We inspect cable trays, pipework and ceiling fixings in plant rooms and warehouses, where ladders are slow and need permits. We want a radio-controlled tracked chassis with a scissor lift for our cameras. We will run and repair these machines ourselves.

1. Quantity: 200 a year.
2. Carry a 2 kg camera head. Its mounting face must reach at least 1.95 m above the floor, within 30 s.
3. Folded, without camera: at most 560 mm high, 440 mm long and 380 mm wide, aerials included.
4. Mass at most 30 kg, for two people to lift into a van.
5. Camera heads have a 1/4-20 tripod thread (ISO 1222) or four M4 screws on a 22 mm square, and a foot up to 140 mm across. They take 12 V and two control signals through a four-pin M8 plug.
6. Travel at 0.35 m/s or more on concrete, and climb 10° ramps folded.
7. Clear loose debris 30 mm high between the tracks.
8. Stand fully raised on a floor sloping 2°. The machine must refuse heights that its slope makes unsafe.
9. Run for 0.8 h of normal inspection on one charge, and charge without being opened.
10. Stop all motion if the radio signal is lost.
11. Surroundings: indoor, damp and dusty, 5 to 35 °C, wiped down but never hosed.
12. Our technicians must be able to change tracks, fuse, battery and electronics with hand tools and a bench vice. Wearing parts should be catalogue items where possible.
13. Price aim: €2,900 each, ex works.
14. The maker is a small sheet-metal and machine shop. The budget covers one mould, and two fitters assemble the machines.

# The design

The hard part is the ratio: under 560 mm folded, over 1,950 mm raised, on a base no longer than 440 mm. Everything else follows from the lift.

**How many stages, and how deep an arm**

The length limit lets me put the pivots of an arm 305 mm apart. I stop the arms at 56°, where the feet have closed to 305 × cos 56° = 171 mm. Seven stages would then put the camera face at 1,929 mm, which is short. Eight give 148 + 8 × 305 × sin 56° + 11 = 2,182 mm.

Folded, each stage takes 41 mm, so parallel arms lie 40.6 mm apart and can be 40 mm deep. A 50 mm tube would need a pitch of at least 51 mm and would raise the folded height from 502 to about 582 mm.

The arms are 40 × 20 mm stainless 304 tube with a 0.8 mm wall, about 0.25 kg each. There are 32, so wall thickness decides the machine's mass: a 2 mm wall adds 11 kg. Aluminium of equal stiffness needs nearly three times the section, so it weighs much the same. Stock tube, sawn and drilled in one jig, also suits the price; the shop makes 6,400 arms a year.

Each pivot has a flanged bronze bush pressed into both walls of the tube. The flanges of neighbouring arms run on each other, and the 8.92 mm journals have 0.05 mm of play. Cross rods of 10 mm join the two sides.

**Where to push**

The payload and top frame are about 3.3 kg, and the rising stack is about 14 kg, with its centre of mass a little below half height. Together they act like 9.8 kg at the top. Pushing the feet together at the base would take about 5.7 kN with the arms at 7.7°, all of it through the lowest pivots.

I put one electric actuator inside the stack instead, between the inner arms of stages two and four. With its pins on the arms' centre lines it would still need 4.9 kN to start. Set 25 mm off those lines, it needs about 1.5 kN folded. The worst point is now fully raised, where the top moves 18.6 times as fast as the rod: 9.8 × 9.81 × 18.6 = 1.8 kN before friction. A 3,000 N unit with 120 mm stroke and 5 mm/s does it in 24 s. Its screw is self-locking, so the lift needs no brake.

Two welded cradles carry the actuator's pins. Their lugs have 0.5 mm of slot, so the actuator can stop after the stack has landed.

The pivots work hardest when folded, because each stage adds the weight above it divided by tan 7.7°. At the centre of stage five this reaches about 1.5 kN a side. With the load in the middle of the outer arm, the centre pin sees 1,500 × 10.6 = 16 N m, or 230 MPa on 8.92 mm. I therefore keep the pin solid where the two arms meet. Annealed 303 may yield at 190 MPa, so before release the pins' drawings must call for cold-drawn bar (C700, 350 MPa).

**Keeping the stack over the tracks**

A normal scissor lift has one fixed and one sliding foot at each side. Here that would move the stack's middle 66 mm toward the fixed end, and the road wheels stand only 88 mm from the middle. So all four feet slide on 10 mm guide rods, and an acetal link of 76.25 mm ties the first inner arms to the centre of the deck. Each foot moves 66 mm and the middle stays put.

The shaft supports and linear blocks are catalogue parts, and the rods are cut from catalogue shaft. The rear feet stand 42 mm from the middle of their blocks, so those blocks are the long type.

At the top, the rods are clamped to the front cross rod and slide through blocks at the rear. A bar between them carries the camera.

**Tracks that don't let the mast lean**

One degree of lean moves the camera by about 38 mm, so soft suspension is out. Rigid wheels would pass every knock into 96 bushes. I use two road wheels a side on swinging forks, with springs preloaded against a stop post. Each spring gives 51 N/mm × 6.4 mm = 326 N. At half the wheel's lever that is 163 N, less about 33 N of upward track pull. A pair of wheels therefore carries 260 N before it gives, against 235 N for a 22 kg machine and its camera. If the machine comes out at 25 kg, that becomes 265 N, and a pair that bears it all just starts to give. After that there is 10 mm of travel.

Each sprocket has a 12 V planetary gear motor rated at 2 N m and 150 rpm. On a 10° ramp, with a tenth of the weight as rolling drag, each track needs 32 N, or 0.82 N m at the 25.5 mm cord radius. Turning on the spot drags the road wheels sideways; with 0.7 friction that takes 0.7 × 235 × 88 / 245 = 59 N, or 1.5 N m a side. Rolling drag adds 0.3 N m, which brings the motor close to its rating. The speed is 2.5 × 2π × 25.5 = 400 mm/s.

The motors lie across the hull, and their cans leave 22 mm between them for the main switch. The sprocket's outer end runs in a ball bearing in the side plate, so the gearbox doesn't carry the track alone.

The idler slides 10 mm forward and 3 mm back, with a spring on both ends of its axle to keep it square.

The one mould goes to the rubber track, which is moulded over two endless cord belts. The wheels could be moulded too, but that needs a second tool, so they are turned from acetal and run on 608 bearings.

**Sheet, cables and repair**

The hull is 1.5 mm steel: two side pans and a U-shaped tray, laser cut, bent and powder coated. The cover is 2 mm stainless and carries the lift on three T-slot bars. The track plates are 3 mm aluminium.

Battery, controller, receiver and switch sit on the tray, which drops 110 mm on its leads so that four plugs can be pulled. The fuse and the charging socket are reached from outside. The main switch is a small rocker under a boot, at the rear, and too slow to find when the lift has caught a hand. So a red stop button, 32 mm across, stands in the front wall and latches when pushed. It drops the relay that feeds every drive. The aerials stand outside because the hull is steel.

Two 5 mm cables climb inside the stack, one for the actuator and one for the camera. Led across the pivots, they would twist at every stage. I lay them in loops parallel to the arms, with one clip a stage, so each knee's 96.5° becomes bending. The folded loops have a 28 mm radius; the cable allows 25.

Assembly starts with the cover, bars and sliders, then the hull sides. Each track unit is built on its side plate and screwed on from inside the hull. The far arms are stacked with the rods, cradles, actuator and top frame, and the near arms slide on after them. The cables follow, then the wired tray, and the aerials last. To change a track, the unit comes off and opens from the motor's side, with the suspension springs left in.

**Check against the brief**

- Camera face at 2,182 mm: met. 24 s at the actuator's rated speed. On a nearly empty battery, 9.6 V gives about 4 mm/s, and the 106 mm of stroke to 1.95 m take 27 s: met. Lifting 2 kg takes 1.8 of 3.0 kN without the bellows; its load and the pivot friction are to be tested.
- Folded 502 high, 395 long, 336 wide without legs and bellows. Whether these fit inside the limits is still to be checked.
- Mass: estimated at 22 kg; a cautious tally gives 25, both without legs and bellows. To be weighed with them, against 30. At 25 kg the springs' preload is already used up, and turning on the spot takes 1.8 × 265 / 235 = 2.0 N m, so springs and motors must be checked again at the final weight.
- Camera interfaces: threads, foot and plug met. The supply is the battery's own 9.6 to 12.6 V; the buyer must say whether the cameras take that, or a 12 V converter must be added. The tripod stud stands 4.8 mm proud, and a 140 mm foot clears the top slider at full height.
- Speed: 0.40 m/s at 12 V, against 0.35. At 9.6 V and rated torque it is at most 0.32, so it isn't shown for the whole charge: the motor's curve must give the speed at the 0.3 N m of level ground, or the gear ratio must change. 10° ramp: the torque is there, and I estimate tipping at about 17° folded; to be tested.
- Debris 30 mm high: met under the hull's floor, with 45 mm under its screws and 35 mm at full bump. Missed close beside the tracks, where the inner track plates carry the forks' pivot and hang down to 21 mm. Before release the pivot must move up until these plates end at least 40 mm above the floor, which leaves 30 mm after 10 mm of bump. The forks must also become narrower than the track, because they and their screws stand up to 4 mm past its inner edge, as low as 13.5 mm.
- 2° slope raised: at 25 kg, the centre of mass is at about 0.87 m and 85 mm inside the wheel line, so it tips at 5.6°. Met by calculation. The height limit, from a tilt sensor and the actuator's position, is to be tested.
- Running time: 55.5 Wh at a mean 50 W, using 80 %, gives 0.89 h. To be tested. The outside charging socket meets the rest.
- Stop on lost signal: to be tested.
- Damp and dust: the metals suit damp, but the pivots have no seals, so bush wear is to be tested. The idler slots open into the hull, so they need seals, or the board a coating. 5 to 35 °C suits lithium polymer cells; the heat inside the hull is to be tested.
- Repair: met by layout. Suspension springs need the vice. Bearings, motors, actuator and linear blocks are catalogue items; tracks, wheels and pivot bushes are not.
- One mould: met. Price, and the two fitters' hours for 200 machines a year: not worked out, and due before release.

The machine has some weak spots. Raised, a push of about 10 N at the camera tips the machine. I left out fold-out legs to hold down the price, but before release it must have them, with switches that keep the lift down until they are out. The lift has no finger guards. Before release a bellows must enclose the stack, with its weight and drag added to the actuator's load. A sill more than about 7 mm high between the road wheels presses the track against the forks, so their lower edges must rise with the pivot. Sway at full height is to be tested. The model doesn't have these changes yet: it still has the low fork pivots and the wide forks, and it lacks the legs and their switches, and the bellows.

design.py (build123d, millimetres) builds the pieces and their assembly, and ends with product, the parts list, where each made piece names the folder of its shop programs. Its other words: bodies: what moves as one, the first standing still; joins: how the copies of a body hold; joints: a tree, each at 0 in the pose drawn; stops: copies that meet at the end of a range; loops: pins that close a linkage; couples: gears, screws, belts and cables; rolls: how it runs on the floor; springs: their two ends; cables: drawn only; order: each copy with the way it comes from, and how far; show: about six seconds of the product at work; along: threaded on before the wire is fixed; bends: pressed aside as the other moves; carries: the load of its use; yearly: how many are made in a year; spec: the ratings, loads, sizes and flows of such a product; drives: what moves each axis; tools: tool points with their payload. Part 1 of 3:

FILE: design.py
"""Tracked inspection chassis with an eight-stage scissor lift. X runs toward the switch end, the rear."""

import math
from collections import defaultdict

from build123d import *


# Scissor arms. The lift is open, with no finger guards.
STAGES = 8
STAGE_PITCH = 41  # folded
ARM_SPAN = 305  # end pivot to end pivot
ARM_LENGTH, ARM_DEPTH, ARM_THICK, ARM_CORNER = 345, 40, 20, 1.5
ARM_WALL = 0.8
PLUG_HEAD = 4
PLUG_DEPTH, PLUG_GRIP = 9, 0.04
FOOT_Z = 148  # lowest pivots
ARM_ANGLE = math.degrees(math.asin(STAGE_PITCH / ARM_SPAN))
PIVOT_X = ARM_SPAN / 2 * math.cos(math.radians(ARM_ANGLE))
TOP_Z = FOOT_Z + STAGES * STAGE_PITCH

# Pivots
BUSH_BORE, BUSH_FLANGE, BUSH_LIP = 9, 18, 0.5
BUSH_SEAT, BUSH_SEAT_L = 16, 2  # in the wall between the layers
BUSH_TIP, BUSH_EDGE = 11, 0.2  # in the other wall
BUSH_PRESS = 0.04  # in both walls
BUSH_CLOSURE, JOURNAL_PLAY = 0.03, 0.05  # a bush's bore closes as it is pressed in; the running play comes on top
BUSH_L = ARM_THICK + 2 * BUSH_LIP
JOURNAL_D = BUSH_BORE - BUSH_CLOSURE - JOURNAL_PLAY
END_PLAY = 0.1
LEAD_IN = 0.4
ROD_D = 10
SHOULDER_Y = 78.5  # half the cross rod between its journals
LAYER = BUSH_L + END_PLAY  # one layer of arms
PIVOT_END_Y = SHOULDER_Y + 2 * LAYER
PIVOT_THREAD, PIVOT_TAP = 6, 14
PIN_HEAD_AF, PIN_HEAD = 13, 5
TOMMY_D, TOMMY_Y = 3, -70  # a pin in this hole holds a cross rod while its screws are turned
STUD_HEAD, STUD_SEAT = 2.5, ROD_D - 0.04  # the studs are pressed into their yokes, and a cradle's centre pins into its cheeks
STUD_THREAD, STUD_RELIEF, STUD_RELIEF_D = 12, 2, 4.6
SLEEVE_D, SLEEVE_BORE, PIVOT_SLEEVE_BORE = 12, 8.1, 9.1
PLATE = 3  # brackets, cheeks, track plates and swing arms

# Lift actuator and its cradles
CRADLE_STAGES = (2, 4)
CRADLE_PIN = (117.75, -25)  # from the centre pivot: along the arm, across it
BEAM_AT, BEAM, BEAM_WALL, BEAM_CORNER = (114, -49), 20, 2, 3
BEAM_HALF = SHOULDER_Y - PLATE
CHEEK_R, CHEEK_LAND, CHEEK_BORE, CHEEK_ACCESS, CHEEK_GUSSET_X = 10, 3, 10.05, 12, 60
CHEEK_ROOT_R = 12  # where a cheek's leg runs into its bar
LUG_R, LUG_GAP, SADDLE_W, SADDLE_DEEP, SADDLE_FIT = 10, 20.4, 30, 8, 0.2
LUG_SLOT, OVERRUN, OVERRUN_ANGLE = 10.3, 0.5, 120  # the stack lands on itself, and the actuator stops within this play
ACTUATOR_CLOSED, ACTUATOR_STROKE = 260, 120
ACTUATOR_EYE, ACTUATOR_PIN, ACTUATOR_ROD, ACTUATOR_TUBE = 20, 10, 20, 35
ACTUATOR_MOTOR, ACTUATOR_OFFSET, ACTUATOR_CAN = 42, 42, 70
ACTUATOR_NECK, ACTUATOR_GEAR, ACTUATOR_CASE = 14, 34, 46
RAISED_ANGLE = 56  # of the arms, at the end of the stroke

# The actuator's and the camera's cable climb inside the stack, in bending loops that lie parallel to the arms
LEAD_D = 5  # PUR torsion cable, for 360 degrees a metre each way, and for working bends of 5 diameters' radius
LEAD_Y = 36  # at the glands, the actuator and the camera bridge
LEAD_BEND, LOOP_R = 18, 28  # bends that lie still, and the bend of a folded loop
# A folded loop: how far out and up from its lower end the middle of its bend lies, and the bend's tilt
STAGE_LOOP = (82, 15, -20)  # 265 of cable from clip to clip
GLAND_LOOP, FIRST_LOOP, LAST_LOOP = (28, 80, 25), (16, 26, 35), (95, 5, 5)  # 245, 215 and 225 of cable
CAMERA_LOOP, ACTUATOR_LOOP = (68, 2, 0), (69, 1, -75)  # 265 and 190 of cable
P_CLIP_D, P_CLIP_W, P_CLIP_T, P_CLIP_BEND = LEAD_D, 12, 0.8, 1.5  # P-clip 5 x 12: its band, and the inner radius of the upper leg's bend
P_CLIP_HOLE, P_CLIP_HX, P_CLIP_END, P_CLIP_GAP = 5.3, 11.5, 17.5, 0.2  # its screw hole; from the cable to the screw and to the legs' end; between the legs
P_CLIP_LINER, P_CLIP_WIDE, P_CLIP_RUN, P_CLIP_ARC = 1.5, 14.4, 3.62, 272  # its rubber: thickness, width, along the lower leg and round the loop
CLIP_EYE, CLIP_LEGS = P_CLIP_D / 2 + P_CLIP_LINER + P_CLIP_T, 2 * P_CLIP_T + P_CLIP_GAP
CLIP_THREAD, CLIP_TAP = 5, 10
CLIP_SPAN, CLIP_BAR_W, CLIP_BAR_T, CLIP_CANT = 75, 15, 8, 25  # the lowest and the highest clips stand forward on brackets, which gives the end loops room
TAIL_END_Y = SHOULDER_Y - LAYER  # a pin that carries a clip reaches in so far

# Guides
GUIDE_D, GUIDE_Y = 10, 52
GUIDE_OFFSET = 3  # the guide rods lie this far outside the lowest and the highest pivots
SUPPORT_W, SUPPORT_L, SUPPORT_H, SUPPORT_AXIS = 42, 14, 32.8, 20  # SK10
SUPPORT_FOOT, SUPPORT_BODY, SUPPORT_BOLTS, SUPPORT_CLAMP_Z = 6, 18, 32, 28.3
BLOCK_W, BLOCK_H, BLOCK_AXIS, BLOCK_WING, BLOCK_TAP = 40, 26, 13, 21, 12
SHORT_BLOCK, LONG_BLOCK, BLOCK_BOLTS = (35, 21), (68, 46), 28  # SC10UU and SC10LUU: length and bolts along the rod; bolts across it
# Each slider's blocks, and their middle from its pivot. The front feet stand over theirs; long blocks bear the overhang of the rear feet
BLOCKS = {"front slider": (SHORT_BLOCK, 0), "rear slider": (LONG_BLOCK, -42), "top slider": (SHORT_BLOCK, -25.5)}
YOKE_BRIDGE = 25  # between the long blocks
EAR_R, YOKE_PLAY = 9, 0.3  # a bent yoke keeps clear of the arms on both sides
YOKE_HALF = SHOULDER_Y - YOKE_PLAY
BAR_L, BAR_W, BAR_H = 155, 20, 15
BAR_SLOT, BAR_LIP, BAR_ROOM, BAR_DEEP, BAR_EDGE = 6, 1.8, 11, 6.6, 1
END_BAR_X = 155
FRONT_BAR_X = -178
BAR_XS = (FRONT_BAR_X, 0, END_BAR_X)
CLAMP_BACK, CLAMP_L, CLAMP_W, CLAMP_BELOW, CLAMP_ABOVE = 10, 42, 20, 11, 10
CLAMP_ROD_END, CLAMP_SCREW_X = 10, 22  # from the cross rod
BRIDGE_X, BRIDGE_W, BRIDGE_L, BRIDGE_BELOW, BRIDGE_ABOVE = -100, 32, 124, 11, 8
CAMERA_THREAD, CAMERA_PITCH, CAMERA_BOLTS = 6.35, 1.27, 22  # 1/4-20 tripod stud and four M4
CAMERA_SCREW_L = 25.4  # from below, so that it stands 4.8 proud as ISO 1222 asks
OUTLET_AT, OUTLET_THREAD, OUTLET_PITCH, OUTLET_TAIL = (24, -4), 10, 0.75, 12  # M8 socket for the camera, in the bridge's rear face
BRIDGE_CLIP = ((BRIDGE_W - P_CLIP_W) / 2, P_CLIP_HX - LEAD_Y, -BRIDGE_BELOW)  # the screw of the last cable clip
GUIDE_END_X = END_BAR_X + SUPPORT_L / 2
BASE_GUIDE_L = END_BAR_X - FRONT_BAR_X + SUPPORT_L
TOP_GUIDE_L = round(GUIDE_END_X + PIVOT_X - CLAMP_ROD_END)

# Centring link. All four feet slide, and it keeps the rising stack over the middle of the tracks.
LINK_SPAN = ARM_SPAN / 4  # from the deck's middle to halfway between a foot and the centre pivot
LINK_W, LINK_H, LINK_PLAY = 35, 20, 0.1
LINK_ROD_L, LINK_ROD_SEAT = 196, 9.96  # pressed into the inner walls of the two foot arms, and shut in between their outer walls
LINK_BOLT_Y = 8

# Hull
HULL_FRONT, HULL_REAR, HULL_Y, HULL_BOTTOM, HULL_TOP = -150, 162, 97, 47, 108
SHEET = 1.5
FLANGE, FLANGE_RELIEF = 18, 1
SEAM_Y = 88  # the screws in the flanges of the hull's sides
WALL_SCREW_ZS = (58, 97)
FLOOR_NOTCH = (16, 6)  # passes the screw of each bogie post
FLOOR_SCREW_XS = (-125, -25, 70)
COVER_SCREW_XS = (-137, -97, -10, 80)
COVER, COVER_FRONT, COVER_CORNER, COVER_BEVEL = 2, FRONT_BAR_X - BAR_W / 2, 4, (12, 17)
COVER_EYE_AT, COVER_EYE = (-163, 84), 5
BAR_Z = HULL_TOP + COVER
DECK_Z = BAR_Z + BAR_H
FLOOR_Z = HULL_BOTTOM + SHEET
PANEL_Z = 71  # switch and aerial sockets
SWITCH_HOLE, SWITCH_BEZEL, SWITCH_LIP, SWITCH_DEPTH, SWITCH_BALL, SWITCH_TIP = 20, 23, 2, 14, 16.6, 10
SWITCH_TAB_PITCH, SWITCH_TAB = 5.5, 8
AERIAL_Y, AERIAL_X, AERIAL_TOP, AERIAL_D, AERIAL_TIP_D = 27, 200, 242, 13, 6.5
SMA_D, SMA_PITCH, SMA_HOLE, SMA_L = 6.35, 0.706, 6.5, 11  # SMA, 1/4-36
CHARGE_AT, FUSE_AT, PANEL_HOLE = (-28, 90), (-55, 90), 12.2  # 5.5 x 2.5 barrel socket and 6.3 x 32 fuse holder in the front wall
ESTOP_AT, ESTOP_HOLE = (56, 80), 22.3  # stop button, in the front wall too
GLAND_AT, GLAND_HOLE = (-22, LEAD_Y), 12.2  # an M12 gland on each side
CLINCH_HOLE, CLINCH_BODY, CLINCH_H = 5.4, 7.9, 2  # M4

# Inside the hull
BATTERY, BATTERY_X = (45, 140, 28), -72  # in front, where it balances the motors
BATTERY_PLUG, BATTERY_PLUG_Y = (16, 16, 8), 35  # XT60
TRAY_DROP = 110  # so far below its place, the tray is plugged in
TAPE, MAT, PAD, PAD_W, PAD_SQUEEZE = 1, 3, 4, 36, 1.2  # foam: under the receiver, under the battery and over it
STRAP_W, STRAP_FOOT, STRAP_SLACK = 40, 17, 2
STRAP_HALF = BATTERY[0] / 2 + STRAP_SLACK
STRAP_BOLT = STRAP_HALF + 10
BOARD, BOARD_T, BOARD_X, BOARD_BOLTS = (116, 140), 1.6, 30, (108, 132)
STANDOFF_D, STANDOFF_L = 4.2, 8
BOARD_Z = HULL_BOTTOM + STANDOFF_L
SOCKET_X, SOCKET_YS = 47, {"lift": 46, "far": 3, "near": -40}  # on the board
SOCKETS = {"supply": (-20, -23), "radio": (-50, 22), "camera": (-44, -9), "charger": (-52, -29), "switch": (SOCKET_X + 3, -18), "stop": (-50, 54)}
MOTOR_POLES, SUPPLY_POLES = 5, 7.2  # XT30 and XT60
RECEIVER, RECEIVER_AT = (26, 44, 13), (104, 22)

# Track units, measured from their middle
TRACK_X = 5
AXLE_Z, AXLE_X = 83, 127  # sprocket and idler
WHEEL_R, WHEEL_X = 25, 88
TRACK_W, CARCASS, RIB_H, RIB_ROOT, RIB_TIP = 40, 3, 3, 4.6, 3.4
LUGS, LUG_W, LUG_H, LUG_ROOT, LUG_TIP = 45, 10, 4.5, 8, 4.4
CORD_W, CORD_T, CORD_Y = 12, 1, 13  # a band of cord on each side of the lugs
WHEEL_Z = WHEEL_R + CARCASS + RIB_H
WHEEL_DROP = 5  # of the road wheels under their forks' pivot
BOGIE_Z = WHEEL_Z + WHEEL_DROP
POST_L, POST_D = 45, 10
POST_FLATS, POST_FLATS_AT = 7, 13  # beside the lugs' lane
POST_XS, POST_ZS = (-82, 92), (74, 95)
TRACK_IN_Y = HULL_Y + PLATE
TRACK_OUT_Y = TRACK_IN_Y + POST_L
TRACK_Y = TRACK_IN_Y + POST_L / 2
PLATE_L, PLATE_BOTTOM, PLATE_TOP = 328, 52, 117
TAB_TOP, TAB_LOW, TAB_BOTTOM, TAB_CORNER = 32, 26, 21, 8
CHEVRONS, CHEVRON_PITCH, CHEVRON_X, CHEVRON_BACK, CHEVRON_H, CHEVRON_W = 11, 12, -66, 10, 21, 4.5
IDLER_SLOT, IDLER_TAKE_UP = 8.4, 10  # forward: it takes up the slack of both forks at the end of their travel
IDLER_TRAVEL, IDLER_PLAY = 3, 0.2  # back, when something jams the track

# Track drive
MOTOR_D, MOTOR_GEAR, MOTOR_CAN, MOTOR_SHAFT, MOTOR_FLAT, MOTOR_OUT = 42, 34, 52, 8, 7, 22
MOTOR_BOSS, MOTOR_PCD, MOTOR_TAP, MOTOR_TAG = 25, 35, 8, 14
SPROCKET_Y, SPROCKET_W, SPROCKET_BORE = 104, 37, 17
FLUTES, FLUTE_W, FLUTE_AT, FLUTE_FROM = 10, 9, 23.5, 13
SPROCKET_COLLAR_D, SPROCKET_SCREW_Z, SPROCKET_SCREW_SINK, SPROCKET_TAP = 10.5, 7, 11, 10
END_BEARING = (8, 16, 5)  # F688-2RS
END_SEAT_D, END_FLANGE_D, END_FLANGE = 15.99, 18, 1.1
SPROCKET_COLLAR = TRACK_OUT_Y + PLATE + END_FLANGE - END_BEARING[2] - SPROCKET_Y
SPROCKET_L = SPROCKET_COLLAR + END_BEARING[2] - END_PLAY

# Wheels and suspension
WHEEL_W, WHEEL_EDGE = 26, 1
WHEEL_BEARING = (8, 22, 7)  # 608-2RS
WHEEL_SEAT_D, WHEEL_BORE, GROOVE_W, GROOVE_R = 21.91, 18, 11, 19.5
AXLE_D, AXLE_TAP, IDLER_TAP = 7.99, 9, 12
FORK_BUSH_BORE, FORK_BUSH_D, FORK_BUSH_FLANGE, FORK_BUSH_LIP, BOGIE_D = 10, 12, 18, 1, 14
FORK_STEP = PLATE + FORK_BUSH_LIP + END_PLAY  # the two forks interleave on their post
FORK_W = POST_L - 3 * FORK_STEP  # between the plates of one fork
FORK_NEAR = (FORK_W - FORK_STEP) / 2  # from the track's middle to the nearer plate
AXLE_COLLAR = FORK_NEAR - WHEEL_W / 2
HUB_R, END_R, BELLY_X, BELLY_Z, WAIST_Z = 14, 12, 36, -22.5, -13.5  # swing arm, from its pivot
TIE_AT, TIE_D, TIE_TAP = (58, -15.5), 7, 9
SWING = 6.5  # degrees: 10 mm at the wheel, with belly and tie still clear of the track
STOP_Z, STOP_EAR = 25, 10
STOP_L, STOP_HOLE, STOP_SEAT, STOP_SEAT_DEEP = 50, 10.2, 10.1, 2.2  # the stop post passes the inner plate, and stands in a blind seat of the side plate
STOP_SINK = STOP_L - PLATE - POST_L
SPRING_X, SPRING_D, SPRING_WIRE, SPRING_COILS, SPRING_L = 44, 18, 3, 4.8, 29
SPRING_FREE = 35.4  # 326 N: one pair of forks bears the whole robot on its stops, and they give only to knocks
SEAT_FLANGE, SEAT_SKIRT, SEAT_SPIGOT, SEAT_SPIGOT_D, SEAT_SLOT = 2, 4, 3, 11.6, PLATE + 0.1
SEAT_OFFSETS = {"Rear": FORK_STEP / 2, "Front": FORK_STEP}  # slot from the spring's axis
NOTCH_W = SPRING_D + 0.3
NOTCH_Z = BOGIE_Z + WAIST_Z + SPRING_L + 2 * SEAT_FLANGE

# Track tensioner, measured from the idler's axle. A second one springs the axle's end inside the hull
TENSION_OUT = 12  # the screw's axis from the side plate
SHOE_D, SHOE_H, SHOE_FLAT = 26, 20, 9
SHOE_SINK, SHOE_FLOOR = 10, 5
TENSION_D, TENSION_WIRE, TENSION_COILS, TENSION_L = 12, 1.2, 9, 20
TENSION_FREE = 38  # 33 N on each end: 42 N in the track, and 20 N with both forks at the end of their travel
TENSION_SCREW_L = 40  # it guides spring and block
TENSION_EAR_X = SHOE_FLAT + TENSION_L
TENSION_EAR_R, TENSION_MARGIN = 8, 8

CLEARANCE = {3: 3.4, 4: 4.5, 5: 5.5, 6: 6.6}
PITCH = {3: 0.5, 4: 0.7, 5: 0.8, 6: 1, CAMERA_THREAD: CAMERA_PITCH, 12: 1.5}
UP = (Align.CENTER, Align.CENTER, Align.MIN)
DOWN = (Align.CENTER, Align.CENTER, Align.MAX)
X, Y, Z = Vector(1, 0, 0), Vector(0, 1, 0), Vector(0, 0, 1)
SIDES = {"near": -1, "far": 1}


# ---------------------------------------------------------------- features


def at(origin, way=Z, clock=None):
    """A place whose z axis points along way, and its x axis along clock."""
    return Location(Plane(origin, x_dir=clock or (Y if abs(Vector(way).X) > 0.99 else X), z_dir=way))


def polar(radius, degrees):
    return Vector(radius * math.cos(math.radians(degrees)), radius * math.sin(math.radians(degrees)))


def half_section(points):
    """The half section of a round piece, from (radius, z) points."""
    with BuildSketch(Plane.XZ) as sketch:
        with BuildLine():
            Polyline(*points, close=True)
        make_face()
    return sketch.sketch


def bent_strip(plane, points, thickness):
    """The section of a sheet along its middle line, bent square at a radius of one thickness."""
    line = [Vector(p) for p in points]
    ways = [(b - a).normalized() for a, b in zip(line, line[1:])]
    across = [Z.cross(before + after) * thickness / 2 for before, after in zip([Vector(), *ways], [*ways, Vector()])]
    with BuildSketch(plane) as sketch:
        Polygon(*[p + v for p, v in zip(line, across)], *[p - v for p, v in zip(line, across)][::-1], align=None)
        for p, before, after in zip(line[1:], ways, ways[1:]):
            inward = (after - before) * thickness / 2
            fillet(corners(sketch, p + inward), thickness)
            fillet(corners(sketch, p - inward), 2 * thickness)
    return sketch.sketch


def corners(sketch, *points):
    """The vertices of a sketch that lie at these points."""
    return [sketch.vertices().sort_by_distance(tuple(p))[0] for p in points]


def drill_depth(size, depth):
    """How deep the tap drill goes at full diameter, under a thread of that depth."""
    return depth + 3 * PITCH[size]


def tapped_hole(size, depth):
    """A blind thread, down from each present location, with the tap drill's run-out."""
    core = size - PITCH[size]
    Cylinder(size / 2, depth, align=DOWN, mode=Mode.SUBTRACT)
    Cylinder(core / 2, drill_depth(size, depth), align=DOWN, mode=Mode.SUBTRACT)


def thread(size, start, end, male=False, pitch=None):
    return {"male": male, "d": size, "pitch": pitch or PITCH[size], "from": list(start), "to": list(end)}


def stepped(*steps):
    """The outline of a shaft from z = 0 up, from (diameter, length) steps, with a lead-in at both ends."""
    points, z = [], 0
    for diameter, length in steps:
        points += [(diameter / 2, z), (diameter / 2, z + length)]
        z += length
    first, last = points[0][0], points[-1][0]
    return [(first - LEAD_IN, 0), (first, LEAD_IN), *points[1:-1], (last, z - LEAD_IN), (last - LEAD_IN, z)]


def shaft(outline, bottom=None, top=None):
    """A turned shaft; bottom and top are the (size, depth) of a thread in that end."""
    length = outline[-1][1]
    with BuildPart() as part:
        revolve(half_section([(0, 0), *outline, (0, length)]), Axis.Z)
        for tap, place in ((bottom, at((0, 0, 0), -Z)), (top, at((0, 0, length)))):
            if tap:
                with Locations(place):
                    tapped_hole(*tap)
    return part.part


def ring(outside, bore, length):
    with BuildPart() as part:
        Cylinder(outside / 2, length, align=UP)
        Hole(bore / 2)
    return part.part


# ---------------------------------------------------------------- scissor lift

ARM_HOLES = [(k * ARM_SPAN / 2, 0) for k in (-1, 0, 1)]


def make_scissor_arm():
    """Its +z wall faces the other layer of arms."""
    with BuildPart() as arm:
        with BuildSketch(Plane.YZ):
            RectangleRounded(ARM_DEPTH, ARM_THICK, ARM_CORNER)
            RectangleRounded(ARM_DEPTH - 2 * ARM_WALL, ARM_THICK - 2 * ARM_WALL, ARM_CORNER - ARM_WALL, mode=Mode.SUBTRACT)
        extrude(amount=ARM_LENGTH / 2, both=True)
        with Locations(*ARM_HOLES):
            Hole(BUSH_TIP / 2)
            Cylinder(BUSH_SEAT / 2, ARM_THICK, align=UP, mode=Mode.SUBTRACT)  # H7 seats of the bushes
    return arm.part


def make_foot_arm():
    with BuildPart() as arm:
        add(make_scissor_arm())
        with Locations((-LINK_SPAN, 0)):
            Cylinder(LINK_ROD_SEAT / 2, ARM_THICK, align=DOWN, mode=Mode.SUBTRACT)  # takes the link rod
    return arm.part


def bush_outline():
    seat, tip, step = (BUSH_SEAT + BUSH_PRESS) / 2, (BUSH_TIP + BUSH_PRESS) / 2, BUSH_LIP + BUSH_SEAT_L
    return [(BUSH_FLANGE / 2, 0), (BUSH_FLANGE / 2, BUSH_LIP), (seat, BUSH_LIP), (seat, step - LEAD_IN), (seat - LEAD_IN, step), (tip, step), (tip, BUSH_L - BUSH_EDGE), (tip - BUSH_EDGE, BUSH_L)]


def make_pivot_bush():
    """Greased at assembly; the flanges of two bushes run on each other."""
    with BuildPart() as bush:
        add(shaft(bush_outline()))
        for place, edge in ((at((0, 0, 0), -Z), LEAD_IN), (at((0, 0, BUSH_L)), BUSH_EDGE)):
            with Locations(place):
                CounterSinkHole(BUSH_BORE / 2, BUSH_BORE / 2 + edge, counter_sink_angle=90)
    return bush.part


CROSS_ROD = stepped((JOURNAL_D, 2 * LAYER), (ROD_D, 2 * SHOULDER_Y), (JOURNAL_D, 2 * LAYER))


def make_cross_rod():
    with BuildPart() as rod:
        add(shaft(CROSS_ROD, (PIVOT_THREAD, PIVOT_TAP), (PIVOT_THREAD, PIVOT_TAP)))
        with Locations(at((0, 0, PIVOT_END_Y + TOMMY_Y), X)):
            Hole(TOMMY_D / 2)
    return rod.part


def pin_outline(journal, neck=0, d=JOURNAL_D):
    """A pin from under its head: an optional neck of the cross rod's size, then the journal."""
    start = [(ROD_D / 2, 0), (ROD_D / 2, neck - LEAD_IN)] if neck else []
    return [*start, (d / 2, neck), (d / 2, neck + journal - LEAD_IN), (d / 2 - LEAD_IN, neck + journal)]


def stud_end(z):
    """A relief and an M6 thread that start at a shoulder."""
    r, end = PIVOT_THREAD / 2, z + STUD_THREAD
    return [(STUD_RELIEF_D / 2, z), (STUD_RELIEF_D / 2, z + STUD_RELIEF), (r, z + STUD_RELIEF), (r, end - 2 * LEAD_IN), (r - 2 * LEAD_IN, end)]


PIN_SEAT = (BUSH_BORE + BUSH_PRESS) / 2  # a centre pin is pressed into one arm's bush, and the other arm turns on it
CENTRE_PIN = [(PIN_SEAT, 0), (PIN_SEAT, ARM_THICK - LEAD_IN), (JOURNAL_D / 2, ARM_THICK), *pin_outline(2 * LAYER)[1:]]
OUTER_PIN_L = PIVOT_END_Y - TAIL_END_Y
OUTER_PIN = [(PIN_SEAT - LEAD_IN, 0), (PIN_SEAT, LEAD_IN), *CENTRE_PIN[1:3], *pin_outline(OUTER_PIN_L)[1:]]
CRADLE_END_PIN = pin_outline(2 * LAYER, PLATE)
ACTUATOR_PIN_L = LUG_GAP + 2 * PLATE + END_PLAY
CLEVIS_PIN = pin_outline(ACTUATOR_PIN_L, d=ACTUATOR_PIN - 0.05)
SHORT_STUD, LONG_STUD = (pin_outline(z, PLATE) + stud_end(PLATE + z) for z in (YOKE_PLAY + k * LAYER for k in (1, 2)))
CENTRE_TAIL = SHOULDER_Y - PIN_HEAD - TAIL_END_Y
CRADLE_TAIL = CENTRE_TAIL - PLATE


def headed_pin(outline, stud=False, tail=0):
    """Turned from hexagon bar; the head lies under z = 0, and under it the tail for a cable clip."""
    length, head = outline[-1][1], STUD_HEAD if stud else PIN_HEAD
    with BuildPart() as pin:
        with BuildSketch():
            RegularPolygon(PIN_HEAD_AF / 2, 6, major_radius=False)
        extrude(amount=-head)
        revolve(half_section([(0, 0), *outline, (0, length)]), Axis.Z)
        if tail:
            with Locations((0, 0, -head)):
                Cylinder(ROD_D / 2, tail, align=DOWN)
            chamfer(pin.edges().group_by(Axis.Z)[0], LEAD_IN)
            with Locations(at((0, 0, -head - tail), -Z)):
                tapped_hole(CLIP_THREAD, CLIP_TAP)
        if not stud:
            with Locations((0, 0, length)):
                tapped_hole(PIVOT_THREAD, PIVOT_TAP)
    return pin.part


def make_centre_pin():
    return headed_pin(CENTRE_PIN)


def make_tailed_centre_pin():
    return headed_pin(CENTRE_PIN, tail=CENTRE_TAIL)


def make_outer_centre_pin():
    """Fast in the outer arm, it passes the inner one and carries a cable clip inside the stack."""
    return shaft(OUTER_PIN, (PIVOT_THREAD, PIVOT_TAP), (CLIP_THREAD, CLIP_TAP))


def make_clip_bracket():
    """It is screwed to the end of a centre pin at the origin."""
    with BuildPart() as bracket:
        with Locations((CLIP_SPAN / 2, 0)):
            Box(CLIP_SPAN + CLIP_BAR_W, CLIP_BAR_W, CLIP_BAR_T, align=UP)
        Hole(CLEARANCE[CLIP_THREAD] / 2)
        with Locations((CLIP_SPAN, 0)):
            Hole(CLIP_THREAD / 2)  # M5
    return bracket.part


def make_cradle_pin():
    return headed_pin(CRADLE_END_PIN)


def make_tailed_cradle_pin():
    return headed_pin(CRADLE_END_PIN, tail=CRADLE_TAIL)


def make_actuator_pin():
    return headed_pin(CLEVIS_PIN)


def make_short_stud():
    return headed_pin(SHORT_STUD, stud=True)


def make_long_stud():
    return headed_pin(LONG_STUD, stud=True)


def sleeve(length, bore=SLEEVE_BORE):
    with BuildPart() as part:
        Cylinder(SLEEVE_D / 2, length, align=UP)
        chamfer(part.edges().group_by(Axis.Z)[-1], LEAD_IN)
        Hole(bore / 2)
    return part.part


PIVOT_SLEEVE_L = LAYER - END_PLAY
WHEEL_SLEEVE_L = FORK_W - AXLE_COLLAR - WHEEL_W - END_PLAY
BEARING_SPACER_L = WHEEL_W - 2 * WHEEL_BEARING[2]
IDLER_SLEEVE_L = (POST_L - WHEEL_W) / 2 - IDLER_PLAY


def make_pivot_sleeve():
    return sleeve(PIVOT_SLEEVE_L, PIVOT_SLEEVE_BORE)


def make_wheel_sleeve():
    return sleeve(WHEEL_SLEEVE_L)


def make_bearing_spacer():
    return sleeve(BEARING_SPACER_L)


def make_idler_sleeve():
    return sleeve(IDLER_SLEEVE_L)


CHEEK_HOLES = dict(zip(ARM_HOLES[1:], (STUD_SEAT, CHEEK_BORE)))


def make_cradle_cheek():
    half, (x, y) = BEAM / 2 + CHEEK_LAND, BEAM_AT
    leg = [(CHEEK_GUSSET_X, -CHEEK_R), (x - half, y - half), (x + half, y - half), (x + half, -CHEEK_R)]
    with BuildPart() as cheek:
        with BuildSketch() as outline:
            SlotCenterPoint((ARM_SPAN / 4, 0), ARM_HOLES[-1], 2 * CHEEK_R)
            Polygon(*leg, align=None)
            fillet(corners(outline, *leg[1:3]), CHEEK_LAND)
            fillet(corners(outline, leg[0], leg[3]), CHEEK_ROOT_R)
        extrude(amount=PLATE)
        for place, d in CHEEK_HOLES.items():
            with Locations(place):
                Hole(d / 2)
        with Locations(CRADLE_PIN):
            Hole(CHEEK_ACCESS / 2)  # way in for the key
    return cheek.part


def make_cradle_beam():
    with BuildPart() as beam:
        with BuildSketch():
            RectangleRounded(BEAM, BEAM, BEAM_CORNER)
            RectangleRounded(BEAM - 2 * BEAM_WALL, BEAM - 2 * BEAM_WALL, BEAM_CORNER - BEAM_WALL, mode=Mode.SUBTRACT)
        extrude(amount=BEAM_HALF, both=True)
    return beam.part


def make_cradle_lug():
    """It straddles the beam; the pin bears on the slot's end at the origin."""
    x, top, half, free = BEAM_AT[0] - CRADLE_PIN[0], BEAM_AT[1] + BEAM / 2 - CRADLE_PIN[1], SADDLE_W / 2, polar(OVERRUN, OVERRUN_ANGLE)
    with BuildPart() as lug:
        with BuildSketch():
            SlotCenterPoint(free / 2, free, 2 * LUG_R)
            Polygon((x - half, top), (x - half, top - SADDLE_DEEP), (x + half, top - SADDLE_DEEP), (x + half, top), polar(LUG_R, -10), free + polar(LUG_R, 165), align=None)
            with Locations((x, top)):
                Rectangle(BEAM + SADDLE_FIT, SADDLE_DEEP, align=(Align.CENTER, Align.MAX), mode=Mode.SUBTRACT)
            SlotCenterPoint(free / 2, free, LUG_SLOT, mode=Mode.SUBTRACT)
        extrude(amount=PLATE)
    return lug.part


def guide_rod(length):
    with BuildPart() as rod:
        Cylinder(GUIDE_D / 2, length, align=UP)  # 10 h6, as for SC10UU blocks
        chamfer(rod.edges().filter_by(GeomType.CIRCLE), LEAD_IN)
    return rod.part


def make_base_guide_rod():
    return guide_rod(BASE_GUIDE_L)


def make_top_guide_rod():
    return guide_rod(TOP_GUIDE_L)


def make_link_rod():
    return guide_rod(LINK_ROD_L)


def bar_section():
    """A 20 x 15 profile with one T-slot; its underside lies on y = 0."""
    w, e, floor, lip = BAR_W / 2, BAR_EDGE, BAR_H - BAR_DEEP, BAR_H - BAR_LIP
    right = [(w - e, 0), (w, e), (w, BAR_H - e), (w - e, BAR_H), (BAR_SLOT / 2, BAR_H), (BAR_SLOT / 2, lip), (BAR_ROOM / 2, lip), (BAR_ROOM / 2, floor + e), (BAR_ROOM / 2 - e, floor)]
    return right + [(-x, y) for x, y in reversed(right)]


BAR_HOLES = [(s * GUIDE_Y, 0) for s in (-1, 0, 1)]


def make_base_bar():
    with BuildPart() as bar:
        with BuildSketch(Plane.YZ):
            Polygon(*bar_section(), align=None)
        extrude(amount=BAR_L / 2, both=True)
        with Locations(*BAR_HOLES):
            Hole(5 / 2)  # M5
    return bar.part


SLIDER_PIN_Z = GUIDE_OFFSET - BLOCK_AXIS
SLIDER_CUT_Y = GUIDE_Y + SUPPORT_BODY / 2 + 1  # the plate is cut back to pass the shaft supports
LINK_CUT_Y = GUIDE_Y - BLOCK_W / 2 - 1  # and between the long blocks, to pass the centring link


def block_holes(block):
    return [(i * block[1] / 2, j * BLOCK_BOLTS / 2) for i in (-1, 1) for j in (-1, 1)]


def slider_holes(slider):
    block, middle = BLOCKS[slider]
    return [(middle + x, s * GUIDE_Y + y) for s in (-1, 1) for x, y in block_holes(block)]


def channel(half, rise):
    """The middle line of a U whose base lies on z = 0 to PLATE, and whose legs end at rise."""
    y = half - PLATE / 2
    return [(-y, rise), (-y, PLATE / 2), (y, PLATE / 2), (y, rise)]


def slider_yoke(slider):
    """It seats on two linear blocks at z = 0, and keeps them from rolling on their rods; the pivot lies at x = 0."""
    block, middle = BLOCKS[slider]
    front, back = middle - block[0] / 2, middle + block[0] / 2
    with BuildPart() as yoke:
        extrude(bent_strip(Plane.YZ.offset(front), channel(YOKE_HALF, SLIDER_PIN_Z - EAR_R), PLATE), amount=max(back, EAR_R) - front, dir=X)
        if back < EAR_R:
            with Locations((back, 0, 0)):
                Box(EAR_R - back, 2 * SLIDER_CUT_Y, PLATE, align=(Align.MIN, Align.CENTER, Align.MIN), mode=Mode.SUBTRACT)
        if block == LONG_BLOCK:
            with Locations((front, 0, 0)):
                Box(block[0] - YOKE_BRIDGE, 2 * LINK_CUT_Y, PLATE, align=(Align.MIN, Align.CENTER, Align.MIN), mode=Mode.SUBTRACT)
        fillet(yoke.edges().filter_by(Axis.Y).group_by(Axis.Z)[0], PLATE)
        with Locations(*slider_holes(slider)):
            Hole(CLEARANCE[5] / 2)
        with Locations(at((0, 0, SLIDER_PIN_Z), Y)):
            Hole(STUD_SEAT / 2)
    return yoke.part


def make_slider_yoke():
    return slider_yoke("top slider")


def make_front_yoke():
    return slider_yoke("front slider")


def make_rear_yoke():
    return slider_yoke("rear slider")


LINK_HALF = LAYER - END_PLAY / 2  # its bracket takes a centre pin
LINK_PIN_Z = FOOT_Z - DECK_Z
LINK_BOLTS = [(0, s * LINK_BOLT_Y) for s in (-1, 1)]
LINK_HOLES = [(0, BUSH_BORE + LINK_PLAY), (LINK_SPAN, GUIDE_D + LINK_PLAY)]


def make_link_bracket():
    with BuildPart() as bracket:
        extrude(bent_strip(Plane.YZ, channel(LINK_HALF, LINK_PIN_Z + BAR_W / 2), PLATE), amount=BAR_W / 2, both=True)
        fillet(bracket.edges().filter_by(Axis.Y).group_by(Axis.Z)[-1], 2 * PLATE)
        with Locations(*LINK_BOLTS):
            Hole(CLEARANCE[5] / 2)
        with Locations(at((0, 0, LINK_PIN_Z), Y)):
            Hole(BUSH_BORE / 2)
    return bracket.part


def make_centring_link():
    with BuildPart() as link:
        with Locations((LINK_SPAN / 2, 0)):
            Box(LINK_SPAN + LINK_H, LINK_H, LINK_W)
        for x, d in LINK_HOLES:
            with Locations((x, 0)):
                Hole(d / 2)
    return link.part


GUIDE_BORE = GUIDE_D + 0.04


def make_rod_clamp():
    """Joins a top guide rod to the top cross rod, whose axis is y."""
    with BuildPart() as clamp:
        with Locations((-CLAMP_BACK, 0, -CLAMP_BELOW)):
            Box(CLAMP_L, CLAMP_W, CLAMP_BELOW + CLAMP_ABOVE, align=(Align.MIN, Align.CENTER, Align.MIN))
        with Locations(at((0, 0, 0), Y)):
            Hole(GUIDE_BORE / 2)
        with Locations(at((CLAMP_ROD_END - 1, 0, GUIDE_OFFSET), X)):
            Cylinder(GUIDE_BORE / 2, CLAMP_L, align=UP, mode=Mode.SUBTRACT)
        with Locations((0, 0, 0), (CLAMP_SCREW_X, 0, 0)):
            Cylinder(5 / 2, CLAMP_BELOW, align=DOWN, mode=Mode.SUBTRACT)  # M5 set screws
    return clamp.part


CAMERA_HOLES = [(i * CAMERA_BOLTS / 2, j * CAMERA_BOLTS / 2) for i in (-1, 1) for j in (-1, 1)]
OUTLET_TAP, OUTLET_DRILL = OUTLET_TAIL + 2, 9.2


def make_camera_bridge():
    with BuildPart() as bridge:
        with Locations((0, 0, -BRIDGE_BELOW)):
            Box(BRIDGE_W, BRIDGE_L, BRIDGE_BELOW + BRIDGE_ABOVE, align=UP)
        with Locations(*[at((0, s * GUIDE_Y, 0), X) for s in (-1, 1)]):
            Hole(GUIDE_BORE / 2)
        with Locations(*[(0, s * GUIDE_Y) for s in (-1, 1)]):
            Cylinder(5 / 2, BRIDGE_BELOW, align=DOWN, mode=Mode.SUBTRACT)  # M5 set screws
        Hole(CAMERA_THREAD / 2)
        with Locations(*CAMERA_HOLES):
            Hole(4 / 2)  # M4
        with Locations(at((BRIDGE_W / 2, *OUTLET_AT), X)):
            Hole(OUTLET_DRILL / 2)  # the cable's way
            Hole(OUTLET_THREAD / 2, OUTLET_TAP)  # M10 x 0.75
        with Locations(at(BRIDGE_CLIP, -Z)):
            tapped_hole(CLIP_THREAD, CLIP_TAP)
    return bridge.part


# ---------------------------------------------------------------- hull

BOARD_HOLES = [(i * BOARD_BOLTS[0] / 2, j * BOARD_BOLTS[1] / 2) for i in (-1, 1) for j in (-1, 0, 1)]
STRAP_HOLES = [(s * STRAP_BOLT, 0) for s in (-1, 1)]
FLOOR_SCREWS, COVER_SCREWS = ([(x, s * SEAM_Y) for x in xs for s in (-1, 1)] for xs in (FLOOR_SCREW_XS, COVER_SCREW_XS))
WALL_SCREWS = [(s * SEAM_Y, z, CLEARANCE[4]) for z in WALL_SCREW_ZS for s in (-1, 1)]
GLANDS = [(GLAND_AT[0], s * GLAND_AT[1]) for s in (-1, 1)]
FLOOR_HOLES = [
    *[(x, y, CLEARANCE[4]) for x, y in FLOOR_SCREWS],
    *[(BATTERY_X + x, y, CLEARANCE[4]) for x, y in STRAP_HOLES],
    *[(BOARD_X + x, y, STANDOFF_D) for x, y in BOARD_HOLES],
]
REAR_HOLES = [*WALL_SCREWS, (0, PANEL_Z, SWITCH_HOLE), *[(s * AERIAL_Y, PANEL_Z, SMA_HOLE) for s in (-1, 1)]]
FRONT_HOLES = [*WALL_SCREWS, (*CHARGE_AT, PANEL_HOLE), (*FUSE_AT, PANEL_HOLE), (*ESTOP_AT, ESTOP_HOLE)]


def make_hull_tray():
    """It carries all the electrics, and comes off downward with them."""
    front, rear, floor = HULL_FRONT + SHEET / 2, HULL_REAR - SHEET / 2, HULL_BOTTOM + SHEET / 2
    with BuildPart() as tray:
        extrude(bent_strip(Plane.XZ, [(front, HULL_TOP), (front, floor), (rear, floor), (rear, HULL_TOP)], SHEET), amount=HULL_Y, both=True)
        with Locations(*[(TRACK_X, s * HULL_Y, floor) for s in (-1, 1)]):
            Box(FLOOR_NOTCH[0], 2 * FLOOR_NOTCH[1], SHEET, mode=Mode.SUBTRACT)
        for x, y, d in FLOOR_HOLES:
            with Locations((x, y, FLOOR_Z)):
                Hole(d / 2, SHEET)
        for x, holes in ((HULL_REAR, REAR_HOLES), (HULL_FRONT + SHEET, FRONT_HOLES)):
            for y, z, d in holes:
                with Locations(at((x, y, z), X)):
                    Hole(d / 2, SHEET)
    return tray.part


SPROCKET_X, IDLER_X = TRACK_X + AXLE_X, TRACK_X - AXLE_X
POSTS = [(TRACK_X + x, z) for x in POST_XS for z in POST_ZS]
STOP_AT = (TRACK_X, BOGIE_Z + STOP_Z)
MOTOR_NOTCH = MOTOR_D + 1
# The flat of a hull side between its four bends, and the stretch that each flange takes.
WEB_X = (HULL_FRONT + 3 * SHEET, HULL_REAR - 3 * SHEET)
WEB_Z = (HULL_BOTTOM + 3 * SHEET, HULL_TOP - 2 * SHEET)
END_SPAN = (WEB_Z[0] + FLANGE_RELIEF, WEB_Z[1] - FLANGE_RELIEF)
BOTTOM_SPAN = (WEB_X[0] + FLANGE_RELIEF, WEB_X[1] - FLANGE_RELIEF)
TOP_SPAN = (BOTTOM_SPAN[0], SPROCKET_X - MOTOR_NOTCH / 2)


def hull_side_web():
    with BuildSketch() as web:
        for (x0, x1), (z0, z1) in ((WEB_X, END_SPAN), (BOTTOM_SPAN, (WEB_Z[0], END_SPAN[1])), (TOP_SPAN, (END_SPAN[0], WEB_Z[1]))):
            with Locations((x0, z0)):
                Rectangle(x1 - x0, z1 - z0, align=Align.MIN)
        SlotCenterPoint((SPROCKET_X, AXLE_Z + MOTOR_D / 2), (SPROCKET_X, AXLE_Z), MOTOR_NOTCH, mode=Mode.SUBTRACT)
        idler_slot(IDLER_SLOT + 0.6)
        with Locations(*POSTS, STOP_AT):
            Circle(CLEARANCE[6] / 2, mode=Mode.SUBTRACT)
    return web.sketch


def idler_slot(width):
    with Locations((IDLER_X + (IDLER_TRAVEL - IDLER_TAKE_UP) / 2, AXLE_Z)):
        SlotOverall(IDLER_TAKE_UP + IDLER_TRAVEL + width, width, mode=Mode.SUBTRACT)


def hull_side(hand):
    """A shallow pan, drawn as the near side: its outer face lies on y = 0, and its flanges point to +y."""
    half, inset = SHEET / 2, HULL_Y - SEAM_Y
    with BuildPart() as side:
        extrude(Plane.XZ * hull_side_web(), amount=-SHEET)
        for edge, out in zip(WEB_X, (-1, 1)):
            x = edge + out * 3 * half
            extrude(bent_strip(Plane.XY.offset(END_SPAN[0]), [(edge - out, half), (x, half), (x, FLANGE)], SHEET), amount=END_SPAN[1] - END_SPAN[0], dir=Z)
            with Locations(*[at((x, inset, z), X) for z in WALL_SCREW_ZS]):
                Hole(CLINCH_HOLE / 2, SHEET)
        for edge, out, span, screws in zip(WEB_Z, (-1, 1), (BOTTOM_SPAN, TOP_SPAN), (FLOOR_SCREW_XS, COVER_SCREW_XS)):
            z = edge + out * 3 * half
            extrude(bent_strip(Plane.YZ.offset(span[0]), [(half, edge - out), (half, z), (FLANGE, z)], SHEET), amount=span[1] - span[0], dir=X)
            with Locations(*[(x, inset, z) for x in screws]):
                Hole(CLINCH_HOLE / 2, SHEET)
        if hand > 0:
            mirror(about=Plane.XZ, mode=Mode.REPLACE)
    return side.part


def make_near_hull_side():
    return hull_side(-1)


def make_far_hull_side():
    return hull_side(1)


def make_hull_cover():
    nose = [(COVER_FRONT + COVER_BEVEL[0], HULL_Y), (COVER_FRONT, HULL_Y - COVER_BEVEL[1])]
    nose += [(x, -y) for x, y in reversed(nose)]
    with BuildPart() as cover:
        with BuildSketch() as outline:
            Polygon((HULL_REAR, HULL_Y), *nose, (HULL_REAR, -HULL_Y), align=None)
            fillet(corners(outline, *nose), COVER_CORNER)
        extrude(amount=COVER)
        with Locations(*COVER_SCREWS):
            Hole(CLEARANCE[4] / 2)
        with Locations(*[(x, y) for x in BAR_XS for y, _ in BAR_HOLES]):
            Hole(CLEARANCE[5] / 2)
        with Locations(*[(COVER_EYE_AT[0], s * COVER_EYE_AT[1]) for s in (-1, 1)]):
            Hole(COVER_EYE / 2)
        with Locations(*GLANDS):
            Hole(GLAND_HOLE / 2)
    return cover.part


STRAP_H = MAT + BATTERY[2] + PAD - PAD_SQUEEZE


def make_battery_strap():
    leg, top, end = STRAP_HALF + SHEET / 2, STRAP_H + SHEET / 2, STRAP_HALF + STRAP_FOOT
    with BuildPart() as strap:
        line = [(-end, SHEET / 2), (-leg, SHEET / 2), (-leg, top), (leg, top), (leg, SHEET / 2), (end, SHEET / 2)]
        extrude(bent_strip(Plane.XZ, line, SHEET), amount=STRAP_W / 2, both=True)
        with Locations(*STRAP_HOLES):
            Hole(CLINCH_HOLE / 2)
    return strap.part


def make_controller_board():
    with BuildPart() as board:
        with BuildSketch():
            Rectangle(*BOARD)
        extrude(amount=BOARD_T)
        with Locations(*BOARD_HOLES):
            Hole(3.2 / 2)
    return board.part


# ---------------------------------------------------------------- track units


def track_plate_outline():
    """What the inner and the outer plate share, in the robot's x and z."""
    tab = [(TRACK_X + x, z) for x, z in ((-TAB_TOP, PLATE_BOTTOM), (-TAB_LOW, TAB_BOTTOM), (TAB_LOW, TAB_BOTTOM), (TAB_TOP, PLATE_BOTTOM))]
    with BuildSketch() as plate:
        with Locations((TRACK_X, (PLATE_BOTTOM + PLATE_TOP) / 2)):
            SlotOverall(PLATE_L, PLATE_TOP - PLATE_BOTTOM)
        Polygon(*tab, align=None)
        fillet(corners(plate, *tab[1:3]), TAB_CORNER)
        with Locations(*POSTS, (TRACK_X, BOGIE_Z)):
            Circle(CLEARANCE[6] / 2, mode=Mode.SUBTRACT)
        idler_slot(IDLER_SLOT)
    return plate.sketch


def side_plate(hand):
    """Drawn as the near one, whose inner face lies on z = 0."""
    back, half, w = CHEVRON_BACK, CHEVRON_H / 2, CHEVRON_W
    with BuildPart() as plate:
        extrude(track_plate_outline(), amount=PLATE)
        with BuildSketch():
            with Locations(*[(TRACK_X + CHEVRON_X + k * CHEVRON_PITCH, AXLE_Z) for k in range(CHEVRONS)]):
                Polygon((0, 0), (back, -half), (back + w, -half), (w, 0), (back + w, half), (back, half), align=None)
            with Locations(*[(TRACK_X + s * SPRING_X, NOTCH_Z) for s in (-1, 1)]):
                Rectangle(NOTCH_W, NOTCH_Z - PLATE_BOTTOM, align=(Align.CENTER, Align.MAX))  # for the spring seats
        extrude(amount=PLATE, mode=Mode.SUBTRACT)
        with Locations((SPROCKET_X, AXLE_Z)):
            Hole(END_SEAT_D / 2)  # seat of the F688 bearing
        with Locations(STOP_AT):
            Cylinder(STOP_SEAT / 2, STOP_SEAT_DEEP, align=UP, mode=Mode.SUBTRACT)
        if hand > 0:
            mirror(about=Plane.XY.offset(PLATE / 2), mode=Mode.REPLACE)
    return plate.part


def make_side_plate():
    return side_plate(-1)


def make_far_side_plate():
    return side_plate(1)


MOTOR_HOLES = [tuple(polar(MOTOR_PCD / 2, 45 + 90 * k))[:2] for k in range(4)]
MOTOR_PILOT = MOTOR_BOSS + 0.2

def make_inner_plate():
    with BuildPart() as plate:
        extrude(track_plate_outline(), amount=PLATE)
        with Locations(STOP_AT):
            Hole(STOP_HOLE / 2)
        with Locations((SPROCKET_X, AXLE_Z)):
            Hole(MOTOR_PILOT / 2)  # the gearhead's boss
            with Locations(*MOTOR_HOLES):
                Hole(CLEARANCE[4] / 2)
    return plate.part


HUBS = [Vector(AXLE_X, AXLE_Z), Vector(-AXLE_X, AXLE_Z), Vector(-WHEEL_X, WHEEL_Z), Vector(WHEEL_X, WHEEL_Z)]
RUNS = [b - a for a, b in zip(HUBS, HUBS[1:] + HUBS[:1])]
CORD_R = WHEEL_R + CORD_T / 2
CORD_L = sum(run.length for run in RUNS) + 2 * math.pi * CORD_R


def track_stations(count):
    """Even places along the track's cord line, starting on top of the sprocket; y points outward."""
    stations = []
    for k in range(count):
        left, outward = k * CORD_L / count, 90
        for centre, run, following in zip(HUBS, RUNS, RUNS[1:] + RUNS[:1]):
            wrap = run.get_angle(following)
            on_wheel = math.degrees((left - run.length) / CORD_R)
            if on_wheel <= wrap:
                stations.append(Location(centre + run * min(left / run.length, 1), outward + max(on_wheel, 0) - 90))
                break
            left, outward = math.radians(on_wheel - wrap) * CORD_R, outward + wrap
    return stations


def track_band(thickness):
    """The side view of a band that lies round the four wheels."""
    with BuildSketch() as band:
        with BuildSketch(mode=Mode.PRIVATE) as hubs:
            Polygon(*HUBS, align=None)
        add(offset(hubs.sketch, WHEEL_R + thickness, mode=Mode.PRIVATE))
        add(offset(hubs.sketch, WHEEL_R, mode=Mode.PRIVATE), mode=Mode.SUBTRACT)
    return band.sketch


def make_track_cord():
    """It is slipped onto the mould's drum, and carries the track's pull."""
    with BuildPart() as cord:
        extrude(track_band(CORD_T), amount=CORD_W / 2, both=True)
    return cord.part


def make_track():
    # Moulded in the shape that it runs in, not as a round band
    ribs, back = track_stations(2 * LUGS), WHEEL_R + CARCASS
    with BuildPart() as track:
        with BuildSketch():
            add(track_band(CARCASS))
            with Locations(*ribs):
                Polygon((-RIB_ROOT / 2, back - 1), (RIB_ROOT / 2, back - 1), (RIB_TIP / 2, back + RIB_H), (-RIB_TIP / 2, back + RIB_H), align=None)
        extrude(amount=TRACK_W / 2, both=True)
        with BuildSketch():
            with Locations(*ribs[::2]):
                Polygon((-LUG_TIP / 2, WHEEL_R - LUG_H), (LUG_TIP / 2, WHEEL_R - LUG_H), (LUG_ROOT / 2, WHEEL_R + 0.5), (-LUG_ROOT / 2, WHEEL_R + 0.5), align=None)
        extrude(amount=LUG_W / 2, both=True)  # drive and guide lugs
        with Locations((0, 0, -CORD_Y), (0, 0, CORD_Y)):
            add(make_track_cord(), mode=Mode.SUBTRACT)
    return track.part


SPROCKET = stepped((2 * WHEEL_R, SPROCKET_W), (SPROCKET_COLLAR_D, SPROCKET_COLLAR - SPROCKET_W), (END_BEARING[0], SPROCKET_L - SPROCKET_COLLAR))
SPROCKET_BORE_D = MOTOR_SHAFT + 0.02


def make_sprocket():
    with BuildPart() as sprocket:
        add(shaft(SPROCKET, top=(4, SPROCKET_TAP)))
        Cylinder(SPROCKET_BORE_D / 2, SPROCKET_BORE, align=UP, mode=Mode.SUBTRACT)
        with BuildSketch(Plane.XY.offset(FLUTE_FROM)):
            with PolarLocations(FLUTE_AT + FLUTE_W / 2, FLUTES):
                SlotCenterToCenter(FLUTE_W, FLUTE_W)
        extrude(amount=SPROCKET_W, mode=Mode.SUBTRACT)
        with Locations(at((WHEEL_R, 0, SPROCKET_SCREW_Z), X)):
            CounterBoreHole(5 / 2, CLEARANCE[5] / 2, SPROCKET_SCREW_SINK, WHEEL_R)  # M5 set screw, on the shaft's flat
    return sprocket.part


def make_wheel():
    half, seat, deep = WHEEL_W / 2, WHEEL_SEAT_D / 2, WHEEL_W / 2 - WHEEL_BEARING[2]
    upper = [(GROOVE_R, GROOVE_W / 2), (WHEEL_R, GROOVE_W / 2), (WHEEL_R, half - WHEEL_EDGE), (WHEEL_R - WHEEL_EDGE, half), (seat + LEAD_IN, half), (seat, half - LEAD_IN), (seat, deep), (WHEEL_BORE / 2, deep)]
    with BuildPart() as wheel:
        revolve(half_section(upper + [(r, -z) for r, z in reversed(upper)]), Axis.Z)
    return wheel.part


WHEEL_AXLE = stepped((SLEEVE_D, AXLE_COLLAR), (AXLE_D, FORK_W - AXLE_COLLAR))
FORK_TIE = stepped((TIE_D, FORK_W))
POST_JOURNAL = 2 * FORK_STEP + END_PLAY
BOGIE_POST = stepped((FORK_BUSH_BORE - 0.03, POST_JOURNAL), (BOGIE_D, POST_L - 2 * POST_JOURNAL), (FORK_BUSH_BORE - 0.03, POST_JOURNAL))
SHOE_REACH = IDLER_PLAY + SHOE_FLOOR + END_PLAY  # of the idler's axle beyond each wall
IDLER_TAIL = IDLER_PLAY + PLATE + SHEET + SHOE_REACH
IDLER_REACH = (POST_L + WHEEL_W) / 2 + PLATE + SHOE_REACH
IDLER_AXLE = stepped((AXLE_D, IDLER_TAIL), (SLEEVE_D, IDLER_SLEEVE_L), (AXLE_D, IDLER_REACH))


def make_wheel_axle():
    return shaft(WHEEL_AXLE, (5, AXLE_TAP), (5, AXLE_TAP))


def make_fork_tie():
    return shaft(FORK_TIE, (4, TIE_TAP), (4, TIE_TAP))


def make_bogie_post():
    return shaft(BOGIE_POST, (PIVOT_THREAD, PIVOT_TAP), (PIVOT_THREAD, PIVOT_TAP))


def make_idler_axle():
    return shaft(IDLER_AXLE, (5, IDLER_TAP), (5, IDLER_TAP))


def make_swing_arm():
    """The pivot is the origin, and the wheel lies at +x."""
    left, right, rim = SPRING_X - NOTCH_W / 2, SPRING_X + NOTCH_W / 2, WAIST_Z + SEAT_FLANGE - 0.5
    wheel, bump = Vector(WHEEL_X, -WHEEL_DROP), polar(STOP_Z, 90 - SWING)
    belly = [(BELLY_X, BELLY_Z), (TIE_AT[0] + 3, BELLY_Z)]
    with BuildPart() as arm:
        with BuildSketch() as outline:
            Polygon(polar(HUB_R, 255), *belly, wheel + polar(END_R, -75), wheel + polar(END_R, 120), (right + 2, rim), (right, rim), (right, WAIST_Z),
                    (left, WAIST_Z), (left, rim), (left - 2, rim), polar(HUB_R, 45), (bump.X / 2 + STOP_EAR, STOP_Z), (bump.X / 2 - STOP_EAR, STOP_Z), polar(HUB_R, 170), align=None)
            fillet(corners(outline, *belly), END_R)
            Circle(HUB_R)
            with Locations(wheel):
                Circle(END_R)
            with Locations((bump.X / 2, STOP_Z)):
                Circle(STOP_EAR)
            SlotCenterPoint((bump + Vector(0, STOP_Z)) / 2, bump, POST_D + 0.1, mode=Mode.SUBTRACT)  # rides on the stop post
        extrude(amount=PLATE)
        Hole(FORK_BUSH_D / 2)
        with Locations(wheel):
            Hole(CLEARANCE[5] / 2)
        with Locations(TIE_AT):
            Hole(CLEARANCE[4] / 2)
    return arm.part


SEAT = [(SPRING_D / 2, 0), *stepped((SPRING_D, SEAT_SKIRT + SEAT_FLANGE), (SEAT_SPIGOT_D, SEAT_SPIGOT))[2:]]


def spring_seat(offset_y):
    """Its slot straddles the edge of a plate, beside the spring's axis."""
    with BuildPart() as seat:
        add(shaft(SEAT))
        with Locations((0, offset_y, 0)):
            Box(SPRING_D, SEAT_SLOT, SEAT_SKIRT, align=UP, mode=Mode.SUBTRACT)
    return seat.part


def make_rear_spring_seat():
    return spring_seat(SEAT_OFFSETS["Rear"])


def make_front_spring_seat():
    return spring_seat(SEAT_OFFSETS["Front"])


def make_suspension_spring():
    return ring(SPRING_D, SPRING_D - 2 * SPRING_WIRE, SPRING_L)


def make_tension_spring():
    return ring(TENSION_D, TENSION_D - 2 * TENSION_WIRE, TENSION_L)


SHOE = [(SHOE_D / 2, 0), (SHOE_D / 2, SHOE_H - WHEEL_EDGE), (SHOE_D / 2 - WHEEL_EDGE, SHOE_H)]


def make_tension_block():
    with BuildPart() as block:
        add(shaft(SHOE))
        with Locations((0, 0, SHOE_H)):
            CounterBoreHole(SLEEVE_BORE / 2, SHOE_SINK / 2, SHOE_H - SHOE_FLOOR)  # the axle's end passes through, and takes the screw's head
        with Locations((SHOE_FLAT, 0, 0)):
            Box(SHOE_D, SHOE_D, SHOE_H, align=(Align.MIN, Align.CENTER, Align.MIN), mode=Mode.SUBTRACT)  # the spring's seat
        with Locations(at((0, 0, TENSION_OUT - IDLER_PLAY), X)):
            Hole(CLEARANCE[6] / 2)  # slides on the tension screw
    return block.part


TENSION_BOLT_X = AXLE_X + POST_XS[0]
TENSION_BOLTS = [(TENSION_BOLT_X, z - AXLE_Z) for z in POST_ZS]


def tension_bracket(hand):
    """It lies under the screws of the front posts, on the side plate or inside the hull; the idler's axle is the origin."""
    ear = TENSION_EAR_X + PLATE / 2
    with BuildPart() as bracket:
        line = [(TENSION_BOLT_X, PLATE / 2), (ear, PLATE / 2), (ear, TENSION_OUT + TENSION_EAR_R)]
        extrude(bent_strip(Plane.XZ, line, PLATE), amount=TENSION_EAR_R, both=True)
        fillet(bracket.edges().filter_by(Axis.X).group_by(Axis.Z)[-1], TENSION_EAR_R - 1)
        with BuildSketch():
            SlotCenterPoint((TENSION_BOLT_X, sum(POST_ZS) / 2 - AXLE_Z), TENSION_BOLTS[0], 2 * TENSION_MARGIN)
        extrude(amount=PLATE)
        with Locations(at((ear, 0, TENSION_OUT), X)):
            Hole(6 / 2)  # M6
        with Locations(*TENSION_BOLTS):
            Hole(CLEARANCE[6] / 2)
        if hand > 0:
            mirror(about=Plane.XZ, mode=Mode.REPLACE)
    return bracket.part


def make_near_tension_bracket():
    return tension_bracket(-1)


def make_far_tension_bracket():
    return tension_bracket(1)


# ---------------------------------------------------------------- bought parts

BUTTON = {3: (5.7, 1.65, 2), 4: (7.6, 2.2, 2.5), 5: (9.5, 2.75, 3), 6: (10.5, 3.3, 4)}  # ISO 7380: head, height, key
